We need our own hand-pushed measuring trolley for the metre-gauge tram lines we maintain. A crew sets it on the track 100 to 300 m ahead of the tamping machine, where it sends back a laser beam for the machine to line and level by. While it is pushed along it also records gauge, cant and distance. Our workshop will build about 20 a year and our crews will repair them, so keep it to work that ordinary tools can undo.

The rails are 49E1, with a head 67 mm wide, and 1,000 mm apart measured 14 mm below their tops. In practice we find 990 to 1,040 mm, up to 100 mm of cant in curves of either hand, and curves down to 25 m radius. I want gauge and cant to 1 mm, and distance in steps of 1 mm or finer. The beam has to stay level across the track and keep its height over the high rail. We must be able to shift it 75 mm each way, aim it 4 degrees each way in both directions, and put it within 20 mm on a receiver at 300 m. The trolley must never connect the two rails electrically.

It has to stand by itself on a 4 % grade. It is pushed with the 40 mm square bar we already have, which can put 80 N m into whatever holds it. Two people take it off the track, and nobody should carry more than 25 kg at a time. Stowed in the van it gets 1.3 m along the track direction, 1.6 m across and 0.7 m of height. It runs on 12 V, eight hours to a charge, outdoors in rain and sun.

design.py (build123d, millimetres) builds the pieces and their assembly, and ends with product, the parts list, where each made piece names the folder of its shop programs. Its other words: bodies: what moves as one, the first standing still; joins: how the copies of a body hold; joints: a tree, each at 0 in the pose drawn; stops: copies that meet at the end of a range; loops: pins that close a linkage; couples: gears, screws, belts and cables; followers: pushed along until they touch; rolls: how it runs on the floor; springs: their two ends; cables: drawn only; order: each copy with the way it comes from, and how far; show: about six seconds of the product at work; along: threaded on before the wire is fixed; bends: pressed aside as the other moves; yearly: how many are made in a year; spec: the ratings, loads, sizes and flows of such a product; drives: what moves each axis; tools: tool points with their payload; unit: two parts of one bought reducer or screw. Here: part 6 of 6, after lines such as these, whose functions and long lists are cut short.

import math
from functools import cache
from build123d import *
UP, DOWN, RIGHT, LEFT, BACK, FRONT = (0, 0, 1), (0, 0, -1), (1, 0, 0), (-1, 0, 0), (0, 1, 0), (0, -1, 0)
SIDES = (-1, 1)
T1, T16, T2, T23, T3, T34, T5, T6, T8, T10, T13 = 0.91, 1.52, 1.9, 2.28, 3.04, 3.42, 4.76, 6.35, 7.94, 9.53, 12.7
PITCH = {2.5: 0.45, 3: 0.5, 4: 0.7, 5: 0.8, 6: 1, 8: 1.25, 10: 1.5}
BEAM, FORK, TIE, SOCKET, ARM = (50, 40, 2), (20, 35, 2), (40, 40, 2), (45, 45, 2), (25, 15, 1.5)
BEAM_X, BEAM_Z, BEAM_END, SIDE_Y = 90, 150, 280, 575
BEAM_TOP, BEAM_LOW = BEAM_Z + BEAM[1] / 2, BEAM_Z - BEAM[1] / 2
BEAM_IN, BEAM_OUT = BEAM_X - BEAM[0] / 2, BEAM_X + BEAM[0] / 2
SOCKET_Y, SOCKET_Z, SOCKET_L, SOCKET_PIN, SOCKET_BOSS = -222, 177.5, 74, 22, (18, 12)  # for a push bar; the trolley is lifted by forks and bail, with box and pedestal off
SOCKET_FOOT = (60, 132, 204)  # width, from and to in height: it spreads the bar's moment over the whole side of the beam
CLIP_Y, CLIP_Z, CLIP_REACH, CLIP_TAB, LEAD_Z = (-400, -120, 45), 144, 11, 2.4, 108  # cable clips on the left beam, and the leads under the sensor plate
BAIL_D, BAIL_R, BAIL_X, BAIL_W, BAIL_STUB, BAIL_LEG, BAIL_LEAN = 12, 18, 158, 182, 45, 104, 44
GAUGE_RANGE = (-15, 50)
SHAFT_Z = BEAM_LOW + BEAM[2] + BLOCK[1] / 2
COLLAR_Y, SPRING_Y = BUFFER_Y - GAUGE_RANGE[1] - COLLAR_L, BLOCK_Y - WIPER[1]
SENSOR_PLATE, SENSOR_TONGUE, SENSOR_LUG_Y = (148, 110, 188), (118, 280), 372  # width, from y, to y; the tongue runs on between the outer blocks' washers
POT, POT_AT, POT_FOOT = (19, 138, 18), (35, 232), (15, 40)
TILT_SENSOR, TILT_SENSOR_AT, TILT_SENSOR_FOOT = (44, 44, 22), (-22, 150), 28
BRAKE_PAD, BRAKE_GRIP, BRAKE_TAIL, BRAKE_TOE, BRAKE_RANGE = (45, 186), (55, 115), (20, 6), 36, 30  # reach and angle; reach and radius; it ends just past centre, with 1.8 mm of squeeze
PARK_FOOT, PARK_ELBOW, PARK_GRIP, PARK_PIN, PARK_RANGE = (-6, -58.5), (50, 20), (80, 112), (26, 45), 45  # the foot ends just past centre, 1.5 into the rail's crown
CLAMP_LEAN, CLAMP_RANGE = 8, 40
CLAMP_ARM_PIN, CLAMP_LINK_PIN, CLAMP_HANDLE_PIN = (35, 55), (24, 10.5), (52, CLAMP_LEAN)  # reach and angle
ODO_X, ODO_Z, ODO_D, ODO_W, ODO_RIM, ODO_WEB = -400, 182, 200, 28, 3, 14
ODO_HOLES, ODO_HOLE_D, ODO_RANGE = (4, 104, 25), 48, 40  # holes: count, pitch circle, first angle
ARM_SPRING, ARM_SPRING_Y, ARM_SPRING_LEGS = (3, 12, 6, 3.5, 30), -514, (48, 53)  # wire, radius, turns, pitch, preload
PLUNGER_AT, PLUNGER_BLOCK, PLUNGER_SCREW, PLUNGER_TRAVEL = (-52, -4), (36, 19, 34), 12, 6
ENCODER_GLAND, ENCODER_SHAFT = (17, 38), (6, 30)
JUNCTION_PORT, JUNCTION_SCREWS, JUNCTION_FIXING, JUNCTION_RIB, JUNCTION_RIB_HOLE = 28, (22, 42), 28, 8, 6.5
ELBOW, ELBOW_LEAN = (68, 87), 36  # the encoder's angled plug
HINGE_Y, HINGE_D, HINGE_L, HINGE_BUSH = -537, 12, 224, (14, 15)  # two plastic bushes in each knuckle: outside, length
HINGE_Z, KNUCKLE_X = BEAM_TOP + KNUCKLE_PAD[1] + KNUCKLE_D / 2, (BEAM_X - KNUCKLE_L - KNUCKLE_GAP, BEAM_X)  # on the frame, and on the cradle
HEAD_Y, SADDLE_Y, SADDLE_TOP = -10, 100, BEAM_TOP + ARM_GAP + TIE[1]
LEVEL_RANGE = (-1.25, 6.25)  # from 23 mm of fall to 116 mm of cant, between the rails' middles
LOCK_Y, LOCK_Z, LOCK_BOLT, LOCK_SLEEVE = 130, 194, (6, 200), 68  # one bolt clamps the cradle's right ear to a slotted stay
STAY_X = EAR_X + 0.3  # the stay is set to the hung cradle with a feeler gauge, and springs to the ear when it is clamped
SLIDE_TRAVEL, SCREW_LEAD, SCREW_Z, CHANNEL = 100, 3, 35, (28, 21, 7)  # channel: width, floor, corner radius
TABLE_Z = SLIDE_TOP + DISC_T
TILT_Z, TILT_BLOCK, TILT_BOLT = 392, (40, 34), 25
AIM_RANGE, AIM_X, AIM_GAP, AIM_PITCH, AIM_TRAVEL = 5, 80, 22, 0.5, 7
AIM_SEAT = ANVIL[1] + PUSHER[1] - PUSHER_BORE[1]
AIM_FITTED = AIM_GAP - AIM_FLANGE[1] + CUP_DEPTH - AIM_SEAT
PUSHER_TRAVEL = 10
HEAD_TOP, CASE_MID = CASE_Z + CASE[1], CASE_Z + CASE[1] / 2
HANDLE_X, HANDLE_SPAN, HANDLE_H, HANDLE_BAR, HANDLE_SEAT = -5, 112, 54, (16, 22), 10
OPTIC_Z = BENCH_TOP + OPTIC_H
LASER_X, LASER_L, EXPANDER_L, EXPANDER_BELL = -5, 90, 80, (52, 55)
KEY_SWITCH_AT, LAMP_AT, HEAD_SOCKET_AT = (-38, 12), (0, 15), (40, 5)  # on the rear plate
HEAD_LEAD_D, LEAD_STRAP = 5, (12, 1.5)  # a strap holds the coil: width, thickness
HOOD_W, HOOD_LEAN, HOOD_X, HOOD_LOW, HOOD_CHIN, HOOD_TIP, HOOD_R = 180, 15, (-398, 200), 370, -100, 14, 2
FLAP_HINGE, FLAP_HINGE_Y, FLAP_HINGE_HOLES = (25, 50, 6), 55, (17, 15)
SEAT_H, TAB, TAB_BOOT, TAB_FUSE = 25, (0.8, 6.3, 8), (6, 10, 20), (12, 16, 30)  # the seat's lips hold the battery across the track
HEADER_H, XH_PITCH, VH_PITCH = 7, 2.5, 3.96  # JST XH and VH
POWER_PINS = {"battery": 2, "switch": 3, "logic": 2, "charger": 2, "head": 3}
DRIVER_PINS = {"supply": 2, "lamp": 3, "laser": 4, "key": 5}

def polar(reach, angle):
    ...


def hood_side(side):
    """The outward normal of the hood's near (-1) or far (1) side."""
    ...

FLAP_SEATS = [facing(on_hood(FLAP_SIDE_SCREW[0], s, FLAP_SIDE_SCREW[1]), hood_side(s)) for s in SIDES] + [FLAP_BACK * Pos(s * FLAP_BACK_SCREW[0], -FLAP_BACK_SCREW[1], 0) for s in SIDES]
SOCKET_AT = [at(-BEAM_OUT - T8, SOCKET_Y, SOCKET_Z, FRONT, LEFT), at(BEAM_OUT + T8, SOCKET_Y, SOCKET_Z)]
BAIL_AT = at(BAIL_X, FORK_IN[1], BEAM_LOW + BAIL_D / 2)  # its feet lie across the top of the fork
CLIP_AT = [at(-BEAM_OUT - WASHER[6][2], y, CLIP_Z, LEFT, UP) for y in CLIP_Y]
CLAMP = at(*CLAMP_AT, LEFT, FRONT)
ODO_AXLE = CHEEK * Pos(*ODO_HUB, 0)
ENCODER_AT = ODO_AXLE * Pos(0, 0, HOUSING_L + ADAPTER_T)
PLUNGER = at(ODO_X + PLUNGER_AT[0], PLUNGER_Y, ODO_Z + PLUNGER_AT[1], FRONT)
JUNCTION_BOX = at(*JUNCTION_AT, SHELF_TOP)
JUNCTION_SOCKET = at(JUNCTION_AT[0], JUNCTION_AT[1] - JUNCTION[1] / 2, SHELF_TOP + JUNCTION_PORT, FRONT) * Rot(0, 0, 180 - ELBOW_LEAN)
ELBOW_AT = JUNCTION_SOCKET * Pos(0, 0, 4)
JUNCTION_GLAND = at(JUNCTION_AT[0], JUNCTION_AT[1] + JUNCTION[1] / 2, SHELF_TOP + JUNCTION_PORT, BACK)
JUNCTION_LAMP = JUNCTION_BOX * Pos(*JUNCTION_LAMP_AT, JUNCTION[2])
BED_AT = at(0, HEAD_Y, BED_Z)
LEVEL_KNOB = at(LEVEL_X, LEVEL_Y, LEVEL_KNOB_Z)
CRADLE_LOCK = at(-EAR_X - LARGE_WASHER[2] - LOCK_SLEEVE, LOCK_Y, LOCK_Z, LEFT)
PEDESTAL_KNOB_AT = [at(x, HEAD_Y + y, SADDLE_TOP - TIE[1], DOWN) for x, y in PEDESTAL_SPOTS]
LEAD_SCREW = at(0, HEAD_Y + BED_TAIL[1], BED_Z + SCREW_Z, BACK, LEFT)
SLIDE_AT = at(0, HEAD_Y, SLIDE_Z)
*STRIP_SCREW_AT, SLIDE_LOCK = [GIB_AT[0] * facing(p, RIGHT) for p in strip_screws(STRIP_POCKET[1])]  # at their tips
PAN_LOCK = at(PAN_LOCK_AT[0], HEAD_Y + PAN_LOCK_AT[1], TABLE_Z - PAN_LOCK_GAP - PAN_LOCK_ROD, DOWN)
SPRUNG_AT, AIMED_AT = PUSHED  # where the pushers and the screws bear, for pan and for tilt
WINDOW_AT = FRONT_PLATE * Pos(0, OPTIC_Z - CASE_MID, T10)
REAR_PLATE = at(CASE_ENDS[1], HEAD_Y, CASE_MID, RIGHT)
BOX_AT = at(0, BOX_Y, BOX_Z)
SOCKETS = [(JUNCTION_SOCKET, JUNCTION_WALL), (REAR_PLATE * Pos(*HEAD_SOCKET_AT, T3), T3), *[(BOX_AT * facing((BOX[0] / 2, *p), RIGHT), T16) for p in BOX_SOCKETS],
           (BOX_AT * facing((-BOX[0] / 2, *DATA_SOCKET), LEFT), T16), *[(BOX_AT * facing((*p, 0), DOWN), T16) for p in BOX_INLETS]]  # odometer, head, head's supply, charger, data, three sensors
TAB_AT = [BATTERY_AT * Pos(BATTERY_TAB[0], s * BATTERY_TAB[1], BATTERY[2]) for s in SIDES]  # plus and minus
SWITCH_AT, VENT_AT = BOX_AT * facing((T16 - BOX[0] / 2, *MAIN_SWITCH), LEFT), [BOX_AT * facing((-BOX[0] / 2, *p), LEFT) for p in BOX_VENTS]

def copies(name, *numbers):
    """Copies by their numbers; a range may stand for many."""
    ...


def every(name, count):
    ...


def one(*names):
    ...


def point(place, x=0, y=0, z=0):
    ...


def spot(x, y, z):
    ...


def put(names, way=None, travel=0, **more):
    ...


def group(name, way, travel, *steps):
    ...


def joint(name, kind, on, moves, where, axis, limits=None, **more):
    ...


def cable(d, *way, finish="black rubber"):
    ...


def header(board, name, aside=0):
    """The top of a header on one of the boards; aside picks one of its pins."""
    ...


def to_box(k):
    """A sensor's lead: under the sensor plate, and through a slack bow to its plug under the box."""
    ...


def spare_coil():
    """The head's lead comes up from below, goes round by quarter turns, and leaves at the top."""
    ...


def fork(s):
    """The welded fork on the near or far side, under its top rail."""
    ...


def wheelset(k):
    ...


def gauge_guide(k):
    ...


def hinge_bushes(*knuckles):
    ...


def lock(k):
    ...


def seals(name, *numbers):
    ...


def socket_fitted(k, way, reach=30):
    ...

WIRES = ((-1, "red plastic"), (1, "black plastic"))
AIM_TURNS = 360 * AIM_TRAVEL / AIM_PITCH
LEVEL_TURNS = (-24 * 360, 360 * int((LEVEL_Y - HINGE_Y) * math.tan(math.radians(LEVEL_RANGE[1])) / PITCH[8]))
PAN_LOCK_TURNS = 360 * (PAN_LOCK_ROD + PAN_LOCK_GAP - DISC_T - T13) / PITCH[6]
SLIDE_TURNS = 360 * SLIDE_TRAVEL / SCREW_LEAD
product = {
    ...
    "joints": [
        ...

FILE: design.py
        joint("plunger", "slide", "frame", "plunger", point(PLUNGER), BACK, (0, PLUNGER_TRAVEL), after={"odometer arm": ODO_RANGE}, holds_by=one("Plunger knob", "Plunger body")),
        joint("odometer", "hinge", "odometer arm", "odometer wheel", point(ODO_AXLE), BACK),
        joint("level", "hinge", "frame", "cradle", spot(0, HINGE_Y, HINGE_Z), RIGHT, LEVEL_RANGE, after={"cradle lock": 180}, holds_by=copies("Lock ear", 2) + one("Cradle stay")),
        joint("lock bolt", "slide", "cradle", "lock bolt", spot(STAY_X, LOCK_Y, LOCK_Z), RIGHT, (0, 3 * PITCH[6]), after={"cradle lock": 3 * 360}),  # it floats as far as its knob is undone
        joint("cradle lock", "screw", "lock bolt", "cradle lock", point(CRADLE_LOCK), LEFT, (0, 11 * 360), pitch=PITCH[6], comes_out=True),
        joint("levelling screw", "screw", "cradle", "levelling screw", point(LEVEL_KNOB), DOWN, LEVEL_TURNS, pitch=PITCH[8], after={"cradle lock": 180}, comes_out=True),
        joint("pedestal", "slide", "cradle", "pedestal", point(BED_AT), UP, (0, 5), after={f"pedestal knob {k}": 11 * 360 for k in (1, 2)}, holds_by=one("Pedestal knob") + copies("Crush sleeve", 5), comes_out=True),
        *[joint(f"pedestal knob {k}", "screw", "pedestal", f"pedestal knob {k}", point(place), DOWN, (0, 11 * 360), pitch=PITCH[6], comes_out=True) for k, place in enumerate(PEDESTAL_KNOB_AT, 1)],
        joint("handwheel", "hinge", "pedestal", "handwheel", point(LEAD_SCREW), FRONT, (-SLIDE_TURNS, SLIDE_TURNS), after={"slide lock": 180}),
        joint("cross slide", "slide", "pedestal", "slide", point(SLIDE_AT), BACK, (-SLIDE_TRAVEL, SLIDE_TRAVEL), after={"slide lock": 180}, holds_by=one("Gib strip", "Slide bed")),
        joint("slide lock", "screw", "slide", "slide lock", point(SLIDE_LOCK), LEFT, (0, 23 * 360), pitch=PITCH[5], comes_out=True),
        joint("pan lock", "screw", "slide", "pan lock", point(PAN_LOCK), UP, (-14 * 360, PAN_LOCK_TURNS), pitch=PITCH[6], comes_out=True),
        joint("pan", "hinge", "slide", "yoke", spot(0, HEAD_Y, TABLE_Z), UP, (-AIM_RANGE - 1, AIM_RANGE + 1)),  # pan and tilt have a degree to spare beyond what their screws set
        joint("pan screw", "screw", "slide", "pan screw", point(AIMED_AT[0]), FRONT, (-AIM_TURNS, AIM_TURNS), pitch=AIM_PITCH),
        joint("pan pusher", "slide", "slide", "pan pusher", point(SPRUNG_AT[0], z=AIM_GAP), FRONT, (-PUSHER_TRAVEL, PUSHER_TRAVEL)),
        joint("tilt", "hinge", "yoke", "head", spot(0, HEAD_Y, TILT_Z), BACK, (-AIM_RANGE - 1, AIM_RANGE + 1)),
        joint("tilt screw", "screw", "yoke", "tilt screw", point(AIMED_AT[1]), UP, (-AIM_TURNS, AIM_TURNS), pitch=AIM_PITCH),
        joint("tilt pusher", "slide", "yoke", "tilt pusher", point(SPRUNG_AT[1], z=AIM_GAP), UP, (-PUSHER_TRAVEL, PUSHER_TRAVEL)),
        joint("flap", "hinge", "head", "flap", spot(HOOD_X[1], HEAD_Y, HEAD_TOP + FLAP_HINGE[2]), FRONT, (0, 180), holds_by="hand"),
    ],
    "stops": [
        {"joint": "gauge", "at": GAUGE_RANGE[0], "between": one("Carriage beam", "Left beam")},
        {"joint": "gauge", "at": GAUGE_RANGE[1], "between": one("Collar", "Buffer")},
        {"joint": "brake", "at": 0, "between": one("Brake lever") + copies("Fork end", 2)},
        {"joint": "brake", "at": BRAKE_RANGE, "between": one("Brake lever") + copies("Fork end", 2)},
        {"joint": "parking", "at": 0, "between": one("Parking lever", "Parking stop")},
        {"joint": "parking", "at": PARK_RANGE, "between": one("Parking lever", "Parking stop")},
        {"joint": "odometer arm", "at": 0, "between": one("Inner cheek", "Down stop")},
        *[{"joint": "level", "at": end, "between": one("Lock bolt", "Cradle stay")} for end in LEVEL_RANGE],
        {"joint": "pedestal", "at": 0, "between": one("Base plate", "Saddle")},
        {"joint": "lock bolt", "at": 0, "between": one("Lock bolt", "Cradle stay")},
        {"joint": "lock bolt", "at": 3 * PITCH[6], "between": one("Cradle knob", "Lock sleeve")},
        {"joint": "pan lock", "at": PAN_LOCK_TURNS, "between": one("Pan lock knob", "Slide")},
        {"joint": "cross slide", "at": -SLIDE_TRAVEL, "between": one("Lead nut", "Slide bed")},
        {"joint": "cross slide", "at": SLIDE_TRAVEL, "between": one("Lead nut", "Lead screw")},
        *[{"joint": name, "at": end, "between": copies(piece, k) + copies("Aiming bush", k)} for k, name in ((1, "pan screw"), (2, "tilt screw"))
          for end, piece in ((-AIM_TURNS, "Aiming clip"), (AIM_TURNS, "Aiming screw"))],
        {"joint": "flap", "at": 0, "between": one("Flap", "Hood")},
        {"joint": "flap", "at": 180, "between": one("Moving leaf", "Fixed leaf")},
    ],
    "loops": [{"between": ["clamp link", "clamp arm"], "at": point(CLAMP, *polar(*CLAMP_LINK_PIN)), "axis": list(LEFT)}],
    "couples": [{"follows": "cross slide", "drive": "handwheel", "ratio": SCREW_LEAD / 360, "between": one("Lead nut", "Lead screw"), "unit": True}],
    "followers": [
        {"joint": "gauge probe", "between": one("Potentiometer rod", "Sensor lug"), "toward": 1},
        {"joint": "level", "between": one("Levelling rod", "Left beam"), "toward": -1},
        {"joint": "pan", "between": one("Anvil", "Aiming screw"), "toward": 1},
        {"joint": "tilt", "between": copies("Anvil", 2) + copies("Aiming screw", 2), "toward": 1},
        *[{"joint": f"{axis} pusher", "between": copies("Pusher", k) + copies("Anvil", k + 2), "toward": 1} for k, axis in ((1, "pan"), (2, "tilt"))],
    ],
    "bends": [[catch, "Clamp handle-1"] for catch in every("Clamp catch", 2)],
    "rolls": {"along": list(RIGHT), "wheels": [*[[f"wheel {k}", f"Wheel-{k}"] for k in range(1, 5)], ["odometer", "Measuring rim-1"]]},
    "springs": [
        *[{"copy": f"Gauge spring-{k}", "from": ["frame", spot(i * BEAM_X, SPRING_Y, SHAFT_Z)], "to": ["carriage", spot(i * BEAM_X, COLLAR_Y, SHAFT_Z)]} for k, i in enumerate(SIDES, 1)],
        *[{"copy": f"Aiming spring-{k}", "from": [f"{axis} pusher", point(place, z=AIM_SEAT)], "to": [seat, point(place, z=AIM_SEAT + AIM_FITTED)]}
          for k, place, axis, seat in zip((1, 2), SPRUNG_AT, ("pan", "tilt"), ("slide", "yoke"))],
        {"copy": "Arm spring-1", "from": ["frame", spot(ODO_X + ARM_SPRING_LEGS[0], ARM_SPRING_Y, ODO_Z - ARM_SPRING[1])],
         "to": ["odometer arm", spot(ODO_X - ARM_SPRING_LEGS[1], ARM_SPRING_Y + ARM_SPRING[2] * ARM_SPRING[3], ODO_Z - ARM_SPRING[1])]},
    ],
    # Supply: a 12 V, 12 Ah battery, through a 5 A fuse on its terminal, then a 3 A fuse, the main switch and a cut-off at 10.5 V on the power board.
    # The charger's socket takes a regulated lead-acid charger of 1.5 A, and feeds the battery through a diode and a 2 A fuse.
    # 12 V, 0.07 A, fused at 0.5 A: head lead, driver board, key switch, then emission lamp (15 mA) and a 5 V regulator for the laser (45 mA), which holds its own output by its monitor diode.
    # 5 V, 0.12 A, from the power board's regulator: control board, encoder (counter inputs) and its lamp, gauge potentiometer and inclinometer (16-bit converter), data socket (RS-232).
    # Codings of the M12 ports: odometer A5, cant B5, gauge D4, data A8, head's supply T4, charger L5.
    # The green lamps on the boards are for service, and show only with the lid off.
    "cables": [
        cable(6, ("odometer arm", point(ENCODER_AT, 0, ENCODER_GLAND[1], ENCODER_GLAND[0]), UP), ("odometer arm", spot(-565, -646, 200), (0.5, 0, 0.85)), ("frame", spot(-425, -650, 292), (1, 0, 0.25)),
              ("frame", point(ELBOW_AT, ELBOW[1], 0, ELBOW[0]), (polar(1, -ELBOW_LEAN)[0], 0, polar(1, -ELBOW_LEAN)[1]))),
        cable(2, ("frame", point(JUNCTION_SOCKET, z=-19), BACK), ("frame", point(JUNCTION_BOX, 0, -8.2, JUNCTION_RIB + 3.2), BACK)),
        *[cable(1.4, ("frame", point(JUNCTION_LAMP, 2 * s, 0, -18), DOWN), ("frame", point(JUNCTION_BOX, 16 * s, -20, 22), (0, 0.5, -0.85)), ("frame", point(JUNCTION_BOX, 16 * s, -8.2, JUNCTION_RIB + 3.2), BACK), finish=colour)
          for s, colour in WIRES],

        cable(5, ("frame", point(JUNCTION_BOX, 0, 8.2, JUNCTION_RIB + 3.2), BACK), ("frame", point(JUNCTION_GLAND, z=-8), BACK), ("frame", point(JUNCTION_GLAND, z=22), BACK), ("frame", spot(-245, -428, 190), DOWN),
              ("frame", spot(-190, -436, 135), RIGHT),
              ("frame", point(CLIP_AT[0], z=4.2), BACK), *[("frame", spot(-BEAM_OUT - T8 - 5, SOCKET_Y + s * SOCKET_FOOT[0] / 2, CLIP_Z), BACK) for s in SIDES],
              *[("frame", point(place, z=4.2), BACK) for place in CLIP_AT[1:]], ("frame", spot(-120, 90, 122), (0.1, 0.7, -0.7)), ("frame", spot(-75, 140, LEAD_Z), (0.7, 0.7, 0)), *to_box(0)),
        *[cable(4, ("frame", spot(x, y, BEAM_LOW + 10), FRONT), ("frame", spot(x - aside, SENSOR_PLATE[1], BEAM_LOW + 10), FRONT), ("frame", spot(x - aside, SENSOR_PLATE[1] - 16, LEAD_Z + 16), DOWN),
                ("frame", spot(x - aside, SENSOR_PLATE[1], LEAD_Z), BACK), *to_box(k))
          for k, x, y, aside in ((1, TILT_SENSOR_AT[0] - 14, TILT_SENSOR_AT[1] - TILT_SENSOR[1] / 2, 0), (2, POT_AT[0], POT_AT[1] - POT[1] / 2, 14))],
        *[cable(3, ("carriage", point(place, z=-19), UP), ("carriage", point(place, 35, -15, -60 - 7 * k), (0.9, 0.4, 0)), ("carriage", header("control", name), DOWN))
          for k, ((place, _), name) in enumerate(zip(SOCKETS[5:], ("odometer", "cant", "gauge")))],
        *[cable(2.4, ("carriage", point(tab, -size[0] / 2, 0, size[2] - 4), LEFT), ("carriage", point(BOX_AT, -5 * s - 90, -30, 110), FRONT), ("carriage", header("power", "battery", 2 * s), DOWN), finish=colour)
          for tab, size, (s, colour) in zip(TAB_AT, (TAB_FUSE, TAB_BOOT), WIRES)],
        *[cable(2.4, ("carriage", point(SWITCH_AT, x, 0, -28), RIGHT), ("carriage", header("power", "switch", s * (POWER_PINS["switch"] - 1) * VH_PITCH / 2), DOWN), finish="red plastic") for x, s in zip((-9.5, 0), SIDES)],
        cable(3, ("carriage", header("power", "logic"), UP), ("carriage", point(BOX_AT, -5, -70, 38), RIGHT), ("carriage", header("control", "supply"), DOWN)),
        *[cable(3, ("carriage", header(board, name), UP), ("carriage", point(BOX_AT, 0, y, z), way), ("carriage", point(SOCKETS[k][0], z=-19), way))
          for board, name, k, y, z, way in (("power", "head", 2, -128, 104, RIGHT), ("power", "charger", 3, -120, 92, RIGHT), ("control", "data", 4, -90, 112, LEFT))],
        cable(HEAD_LEAD_D, ("carriage", point(SOCKETS[2][0], z=50), RIGHT), ("carriage", spot(222, 312, 255), (-0.1, -0.6, -0.8)), ("carriage", spot(175, 255, 222), (-0.4, -0.9, 0)),
              ("frame", spot(160, 150, 205), FRONT), ("frame", spot(165, 30, 235), (0.2, -0.8, 0.55)), ("head", spot(215, -10, 320), (0.45, 0, 0.9)), *spare_coil(), ("head", point(SOCKETS[1][0], z=50), LEFT)),
        *[cable(1.4, ("head", point(REAR_PLATE, p[0] + 2 * s, p[1], T3 - deep), LEFT), ("head", header("driver", name, s * (DRIVER_PINS[name] - 1) * XH_PITCH / 2), DOWN), finish=colour)
          for p, deep, name in ((HEAD_SOCKET_AT, 19, "supply"), (LAMP_AT, 18, "lamp"), (KEY_SWITCH_AT, 42, "key")) for s, colour in WIRES],
        *[cable(1.4, ("head", spot(LASER_X + LASER_L, HEAD_Y + 4 * s, OPTIC_Z), RIGHT), ("head", header("driver", "laser", s * (DRIVER_PINS["laser"] - 1) * XH_PITCH / 2), DOWN), finish=colour) for s, colour in WIRES],
    ],
    "order": [
        put(one("Left beam")), put(one("Top rail"), FRONT, 70), put(one("Right beam"), RIGHT, 70), put(one("Hinge bar"), UP, 50), put(every("Knuckle pad", 2), UP, 20), put(every("Knuckle", 2), UP, 40),
        put(one("Sensor plate"), DOWN, 30), *fork(-1), put(every("Tie post", 4), DOWN, 50), put(every("Tie", 2), DOWN, 50),
        put(every("Socket foot", 2), UP, 50), put(every("Push bar socket", 2), UP, 60),
        put(one("Socket boss"), FRONT, 20), put(copies("Socket boss", 2), UP, 20), put(every("Shelf post", 4), UP, 40), put(one("Brake lug"), UP, 60), put(one("Clamp bracket"), RIGHT, 30),
        put(one("Latch boss") + every("Clip stud", 3), LEFT, 20), put(copies("Fork plug", 1, 3), RIGHT, 20), put(copies("Fork plug", 2, 4), LEFT, 20),
        *hinge_bushes(1, 2), *wheelset(1), *wheelset(2),
        put(one("Socket bolt"), FRONT, 20), put(copies("Socket bolt", 2), UP, 20),
        *gauge_guide(1), *gauge_guide(2), put(every("Block washer", 12), DOWN, 10), put(every("Bush block screw", 12), DOWN, 20),
        put(copies("Plunger body", 2) + copies("Plunger knob", 2), LEFT, 30), put(every("Clip washer", 3), LEFT, 20), put(every("Cable clip", 3), LEFT, 20), put(every("Clip nut", 3), LEFT, 20),
        *group("carriage", BACK, 120, put(one("Carriage beam")), put(copies("Top rail", 2), BACK, 70), put(copies("Carriage beam", 2), RIGHT, 70), put(one("Sensor lug"), UP, 50),
               put(every("Crush sleeve", 4), UP, 50), *fork(1), put(one("Bail"), UP, 30), put(one("Parking bracket"), RIGHT, 30),
               put(copies("Fork plug", 5, 7), RIGHT, 20), put(copies("Fork plug", 6, 8), LEFT, 20), *wheelset(3), *wheelset(4), put(one("Parking stop"), RIGHT, 30),
               *group("parking lever", RIGHT, 110, put(one("Parking lever")), put(one("Parking axle"), LEFT, 10), put(one("Parking axle screw"), RIGHT, 25), put(one("Parking pad", "Parking pad hub"), LEFT, 30),
                      put(one("Parking washer"), LEFT, 10), put(one("Parking pad screw"), LEFT, 20)),
               put(copies("Lever washer", 2), RIGHT, 20), put(lock(2), RIGHT, 30)),
        put(copies("Block washer", range(13, 21)), DOWN, 10), put(every("Shaft block screw", 8), DOWN, 20),
        put(one("Gauge potentiometer", "Potentiometer rod"), UP, 60), put(one("Inclinometer"), UP, 50), put(every("Sensor screw", 4), UP, 50),
        put(one("Clamp base", "Clamp handle", "Clamp grip", "Clamp link", "Clamp arm", "Clamp pad") + every("Clamp catch", 2), RIGHT, 60), put(every("Clamp screw", 4), FRONT, 20),

        *group("odometer", UP, 250,
               put(one("Pivot block")), put(one("Pivot bush"), FRONT, 20), put(copies("Pivot bush", 2), BACK, 20), put(one("Spring peg"), BACK, 20), put(one("Pivot pin"), BACK, 60),
               put(one("Spring spacer"), BACK, 45), put(one("Arm spring"), BACK, 45), put(copies("Spring spacer", 2), BACK, 15),
               *group("outer cheek", FRONT, 100, put(one("Outer cheek")),
                      *group("spindle", FRONT, 80, put(one("Bearing housing")), put(one("Shaft seal"), BACK, 20),
                             *group("shaft", FRONT, 120, put(one("Odometer shaft")), put(one("Odometer bearing inner ring", "Odometer bearing outer ring"), FRONT, 40), put(one("Shaft circlip"), FRONT, 25)),
                             put(one("Housing circlip"), FRONT, 40)),
                      put(every("Housing screw", 4), FRONT, 20), put(one("Key"), RIGHT, 10),
                      *group("measuring wheel", BACK, 45, put(one("Odometer wheel")), put(one("Measuring rim"), BACK, 40)), put(one("Odometer washer"), BACK, 20), put(one("Odometer screw"), BACK, 20),
                      *group("encoder", FRONT, 40, put(one("Encoder", "Encoder shaft")), put(one("Encoder adapter"), BACK, 25), put(every("Encoder screw", 3), BACK, 25), put(one("Coupling"), BACK, 20),
                             put(every("Coupling screw", 2), DOWN, 15)),
                      put(every("Adapter screw", 3), FRONT, 45), put(one("Bridge"), BACK, 30), put(copies("Cheek screw", 2, 3), FRONT, 30),
                      *group("scraper", FRONT, 80, put(one("Scraper stay")), put(one("Scraper"), BACK, 20), put(every("Scraper screw", 2), FRONT, 25)), put(every("Stay screw", 2), FRONT, 20)),
               put(one("Cheek screw"), FRONT, 30), *group("inner cheek", BACK, 30, put(one("Inner cheek")), put(copies("Spring peg", 2), FRONT, 20), put(one("Arch knob"), FRONT, 15)), put(copies("Cheek screw", 4, 5, 6), BACK, 30),
               *group("shelf", UP, 120, put(one("Shelf")), put(one("Down stop"), DOWN, 10), put(one("Plunger block"), DOWN, 20), put(every("Plunger block screw", 2), UP, 25)),
               put(copies("Shelf screw", 5, 6), UP, 25), put(one("Plunger body", "Plunger knob"), FRONT, 30)),
        put(every("Shelf screw", 4), UP, 25),
        put(one("Junction box"), UP, 20), put(seals("Screw", 1, 2), UP, 60), put(every("Junction screw", 2), UP, 70), put(one("Terminal strip"), UP, 60), put(every("Terminal screw", 2), UP, 60),
        *socket_fitted(1, FRONT, 20), put(one("Gland"), BACK, 20), put(one("Gland nut"), FRONT, 10),
        *group("junction lid", UP, 20, put(one("Junction lid")), put(one("Junction lamp"), UP, 25), put(one("Junction lamp nut"), DOWN, 15)), put(every("Junction lid screw", 4), UP, 25),
        put(one("Elbow plug", "Elbow sleeve"), FRONT, 20),

        put(one("Cradle stay"), UP, 50), put(one("Stay plate"), DOWN, 10), put(every("Cradle stay bolt", 2), DOWN, 30), put(every("Cradle stay nut", 2), UP, 20),
        *group("cradle", UP, 100, put(one("Saddle")), *[put(one(name), BACK, 30) for name in ("Spine", "Far saddle", "Cradle tail", "Tail cap", "Levelling lug")],
               put(copies("Saddle cap", 1, 3), LEFT, 30), put(copies("Saddle cap", 2, 4), RIGHT, 30), put(one("Cradle arm"), LEFT, 30), put(copies("Cradle arm", 2), RIGHT, 30),
               put(copies("Knuckle", 3, 4), FRONT, 30), put(copies("Crush sleeve", 5, 6), UP, 50),
               put(one("Lock tube"), RIGHT, 80), put(every("Lock ear", 2), UP, 40), put(every("Arm plug", 2), BACK, 20), *hinge_bushes(3, 4)),
        put(one("Hinge rod"), RIGHT, 230), put(every("Hinge circlip", 2), UP, 20), put(one("Levelling rod", "Levelling knob"), UP, 60),
        put(one("Lock bolt"), RIGHT, 210), put(one("Lock washer"), LEFT, 90), put(one("Lock sleeve"), LEFT, 90), put(one("Cradle knob", "Cradle knob bush"), LEFT, 20),
        *group("brake lever", UP, 80, put(one("Brake lever")), put(one("Brake pad", "Brake pad core"), BACK, 20), put(one("Brake pad washer"), FRONT, 10), put(one("Brake pad screw"), FRONT, 30)), put(one("Lever washer"), FRONT, 20), put(lock(1), FRONT, 30),
        *group("bed", UP, 60, put(one("Base plate")), put(every("Pedestal insert", 2), UP, 15), put(every("Pedestal dowel", 2), UP, 20), put(one("Slide bed"), UP, 20), put(every("Bed screw", 4), DOWN, 30),
               put(one("Spirit level"), UP, 20), put(every("Level screw", 2), UP, 20), put(one("Pointer"), UP, 20), put(every("Pointer screw", 2), UP, 20),
               put(one("Lead screw", "Lead nut"), UP, 50), *group("thrust plate", BACK, 75, put(one("Thrust plate")), put(one("Thrust bush"), FRONT, 15), put(copies("Thrust bush", 2), BACK, 15)),
               put(every("Thrust plate screw", 2), BACK, 40), put(one("Handwheel"), BACK, 60), put(one("Handwheel set screw"), UP, 30), put(one("Crank"), BACK, 15)),
        *[put(copies("Pedestal knob", k) + copies("Pedestal stud", k), DOWN, 55) for k in (1, 2)],
        *group("slide", FRONT, 290, put(one("Slide")), put(one("Gib", "Backing gib"), DOWN, 20), put(every("Slide screw", 6), UP, 25), put(one("Gib strip"), RIGHT, 15), put(every("Gib screw", 4), LEFT, 25),
               put(one("Scale"), RIGHT, 10)),
        put(copies("Slide screw", 7, 8), UP, 25), put(one("Slide lock knob", "Slide lock stud"), LEFT, 30),
        put(one("Thrust disc"), UP, 10),
        *group("yoke", UP, 30, put(one("Pan table")), put(one("Pan bush"), UP, 15), put(one("Near yoke", "Far yoke"), UP, 20), put(every("Yoke wall", 2), UP, 100), put(every("Yoke screw", 8), DOWN, 25),
               put(one("Trunnion bush"), BACK, 15), put(copies("Trunnion bush", 2), FRONT, 15), put(copies("Anvil", 1, 3), BACK, 15)),
        put(one("Wave washer"), UP, 110), put(one("Pan pivot"), UP, 130), put(one("Pan lock rod", "Pan lock knob"), DOWN, 20),
        *group("pan spring", BACK, 90, put(one("Aiming lug")), put(one("Spring cup"), FRONT, 70), put(one("Aiming spring"), FRONT, 70), put(one("Pusher"), FRONT, 50)),
        *group("pan screw", BACK, 30, put(copies("Aiming lug", 2)), put(one("Aiming bush"), FRONT, 25), put(one("Aiming screw"), BACK, 45), put(one("Aiming clip"), LEFT, 20)), put(every("Lug screw", 4), UP, 55),
        *group("tilt spring", FRONT, 50, put(copies("Aiming lug", 3)), put(copies("Spring cup", 2), UP, 70), put(copies("Aiming spring", 2), UP, 70), put(copies("Pusher", 2), UP, 50)),
        *group("tilt screw", FRONT, 50, put(copies("Aiming lug", 4)), put(copies("Aiming bush", 2), UP, 25), put(copies("Aiming screw", 2), DOWN, 45), put(copies("Aiming clip", 2), LEFT, 20)), put(copies("Lug screw", range(5, 9)), FRONT, 55),
        *group("laser", UP, 60,
               put(one("Laser case")), put(one("Top bar"), LEFT, 330), put(one("Handle"), UP, 20), put(seals("Case", 1, 2), UP, 50), put(every("Handle screw", 2), UP, 65), put(one("Sight clamp"), BACK, 20),
               put(seals("Sight", 1, 2), FRONT, 160), put(every("Sight clamp screw", 2), FRONT, 170), put(every("Blanking plug", 2), FRONT, 15),
               *group("bench", LEFT, 330, put(one("Optical bench")), put(every("Optic clamp", 2), UP, 20), put(every("Optic clamp screw", 4), DOWN, 25), put(one("Laser"), RIGHT, 70),
                      put(one("Beam expander", "Objective"), LEFT, 60), put(every("Pinch screw", 2), UP, 45), put(every("Board spacer", 4), UP, 15), put(one("Driver board"), UP, 15), put(every("Driver board screw", 4), UP, 25),
                      put(one("Desiccant"), BACK, 30)),
               *group("head tray", DOWN, 60, put(one("Head tray")), put(copies("Anvil", 2, 4), DOWN, 15),
                      *[put(copies("Hood clinch nut", 2 * k - 1, 2 * k), [-v for v in hood_side(s)], 10) for k, s in enumerate(SIDES, 1)]), put(seals("Case", 5, 6), DOWN, 10), put(every("Bench bolt", 2), DOWN, 25),
               put(one("Tilt block"), DOWN, 20), put(seals("Case", 3, 4), DOWN, 10), put(every("Tilt block bolt", 2), DOWN, 60), *group("front plate", LEFT, 20, put(one("Front plate")), put(one("Case gasket"), RIGHT, 10)),
               put(seals("Screw", 3, 4, 5), LEFT, 10), put(every("Front plate screw", 3), LEFT, 30),
               put(one("Window seal"), LEFT, 15), put(one("Window"), LEFT, 15), put(copies("Window seal", 2), LEFT, 15), put(one("Window ring"), LEFT, 15), put(every("Window screw", 4), LEFT, 15),
               *group("rear plate", RIGHT, 60, put(one("Rear plate")), put(copies("Case gasket", 2), LEFT, 10), put(one("Key switch"), RIGHT, 55), put(one("Key switch nut"), LEFT, 50), put(one("Emission lamp"), RIGHT, 25), put(one("Lamp nut"), LEFT, 25),
                      *socket_fitted(2, RIGHT)), put(seals("Screw", 6, 7, 8), RIGHT, 10), put(every("Rear plate screw", 3), RIGHT, 20)),
        put(copies("Wave washer", 2), FRONT, 10), put(one("Trunnion"), FRONT, 40), put(copies("Trunnion", 2), BACK, 40), put(one("Head plug"), RIGHT, 20),
        *group("hood", UP, 220, put(one("Hood")), *[put(copies("Seam strip", k), RIGHT, 30) for k in (1, 2)], *[put(copies("Seam screw", range(3 * k - 2, 3 * k + 1)), hood_side(s), 15) for k, s in enumerate(SIDES, 1)],
               *group("flap", RIGHT, 30, put(one("Flap")), *[put(copies(name, k), [s * v for v in seat.z_axis.direction], 15) for k, seat in enumerate(FLAP_SEATS, 1) for name, s in (("Flap screw", 1), ("Flap nut", -1))]),
               *[put(copies("Fixed leaf", k) + copies("Moving leaf", k), UP, 20) for k in (1, 2)], put(every("Hinge screw", 8), UP, 25), put(every("Hinge nut", 8), DOWN, 15)),
        *[put(copies("Hood screw", 2 * k - 1, 2 * k), hood_side(s), 15) for k, s in enumerate(SIDES, 1)], put(one("Sight"), RIGHT, 50), put(every("Eyepiece screw", 4), RIGHT, 10), put(copies("Pinch screw", 3), BACK, 45),

        *group("tray", UP, 60, put(one("Box tray")), put(every("Tray stud", 4), UP, 60)), put(every("Tray nut", 4), DOWN, 15),
        *group("box", UP, 70, put(one("Box")), put(one("Box end"), FRONT, 20), put(copies("Box end", 2), BACK, 20),
               put(every("Box stud", 6), DOWN, 20), put(every("Board standoff", 8), DOWN, 20), put(one("Box clinch nut"), RIGHT, 15), put(copies("Box clinch nut", 2), LEFT, 15),
               put(every("Vent", 2), LEFT, 20), put(every("Vent nut", 2), RIGHT, 20),
               *[step for k, way in enumerate((RIGHT, RIGHT, LEFT, DOWN, DOWN, DOWN), 3) for step in socket_fitted(k, way)],
               put(one("Main switch"), RIGHT, 40), put(one("Main switch nut"), LEFT, 40), put(one("Power board", "Control board"), UP, 160), put(every("Board screw", 8), UP, 160),
               put(every("Lid post", 4), UP, 30)),
        *[step for k, i in enumerate(SIDES, 1) for step in group(f"thumb screw {k}", (i, 0, 0), 25, put(copies("Thumb screw", k)), put(copies("Thumb screw washer", k), (-i, 0, 0), 25))],
        put(one("Battery seat"), UP, 170), put(one("Battery"), UP, 170),
        *group("strap", UP, 170, put(one("Battery strap")), put(one("Battery pad"), DOWN, 90)), put(every("Strap nut", 2), UP, 170), put(one("Terminal fuse", "Terminal boot"), UP, 70),
        *group("lid", UP, 30, put(one("Lid")), put(one("Lid gasket"), DOWN, 20)), put(seals("Lid", range(1, 5)), UP, 10), put(every("Lid screw", 4), UP, 20),
        put(copies("Head plug", 2) + one("Socket cap"), RIGHT, 20), put(copies("Socket cap", 2), LEFT, 20), put(one("Plug", "Cant plug", "Gauge plug"), DOWN, 20), put(one("Lead strap"), in_place="tied"),
    ],
    "show": [
        {"move": {"parking lock": 180, "brake lock": 180, "clamp": CLAMP_RANGE}, "seconds": 0.4},
        {"move": {"parking": PARK_RANGE}, "seconds": 0.4},
        {"move": {"roll": 500, "gauge": 30}, "seconds": 1.6},
        {"move": {"brake": BRAKE_RANGE, "clamp": 0, "parking": 0, "odometer arm": ODO_RANGE}, "seconds": 0.7},
        {"move": {"parking lock": 0, "brake lock": 0, "cradle lock": 180, "slide lock": 180}, "seconds": 0.3},
        {"move": {"levelling screw": 0.6 * LEVEL_TURNS[1]}, "seconds": 0.7},
        {"move": {"cradle lock": 0, "handwheel": -0.8 * SLIDE_TURNS, "flap": 150}, "seconds": 1},
        {"move": {"slide lock": 0, "pan screw": 0.8 * AIM_TURNS, "tilt screw": -0.8 * AIM_TURNS}, "seconds": 0.8},
        {"light": True, "seconds": 0.5},
    ],
    "drives": [],  # it is pushed and set by hand
    "tools": [{"on": "Window-1", "at": point(WINDOW_AT), "payload_kg": 0}],
    "spec": {
        "grams": 57000,
        "volts": 12, "watts": 1.5, "run_hours": 8,
        "loads": [
            {"on": "Bail-1", "newtons": 600, "way": list(UP), "at": point(BAIL_AT * Pos(BAIL_W / 2, BAIL_STUB, 0), 0, *polar(BAIL_LEG, BAIL_LEAN))},  # one end of the trolley, lifted with a jerk
            {"on": "Handle-1", "newtons": 350, "way": list(UP), "at": spot(HANDLE_X, HEAD_Y, HEAD_TOP + HANDLE_H)},  # twice the weight of head and pedestal
            {"on": "Push bar socket-2", "newtons": 1100, "way": list(DOWN), "at": point(SOCKET_AT[1], SOCKET_L, 0, SOCKET[1] / 2)},  # 80 N m from a push bar
        ],
    },
}
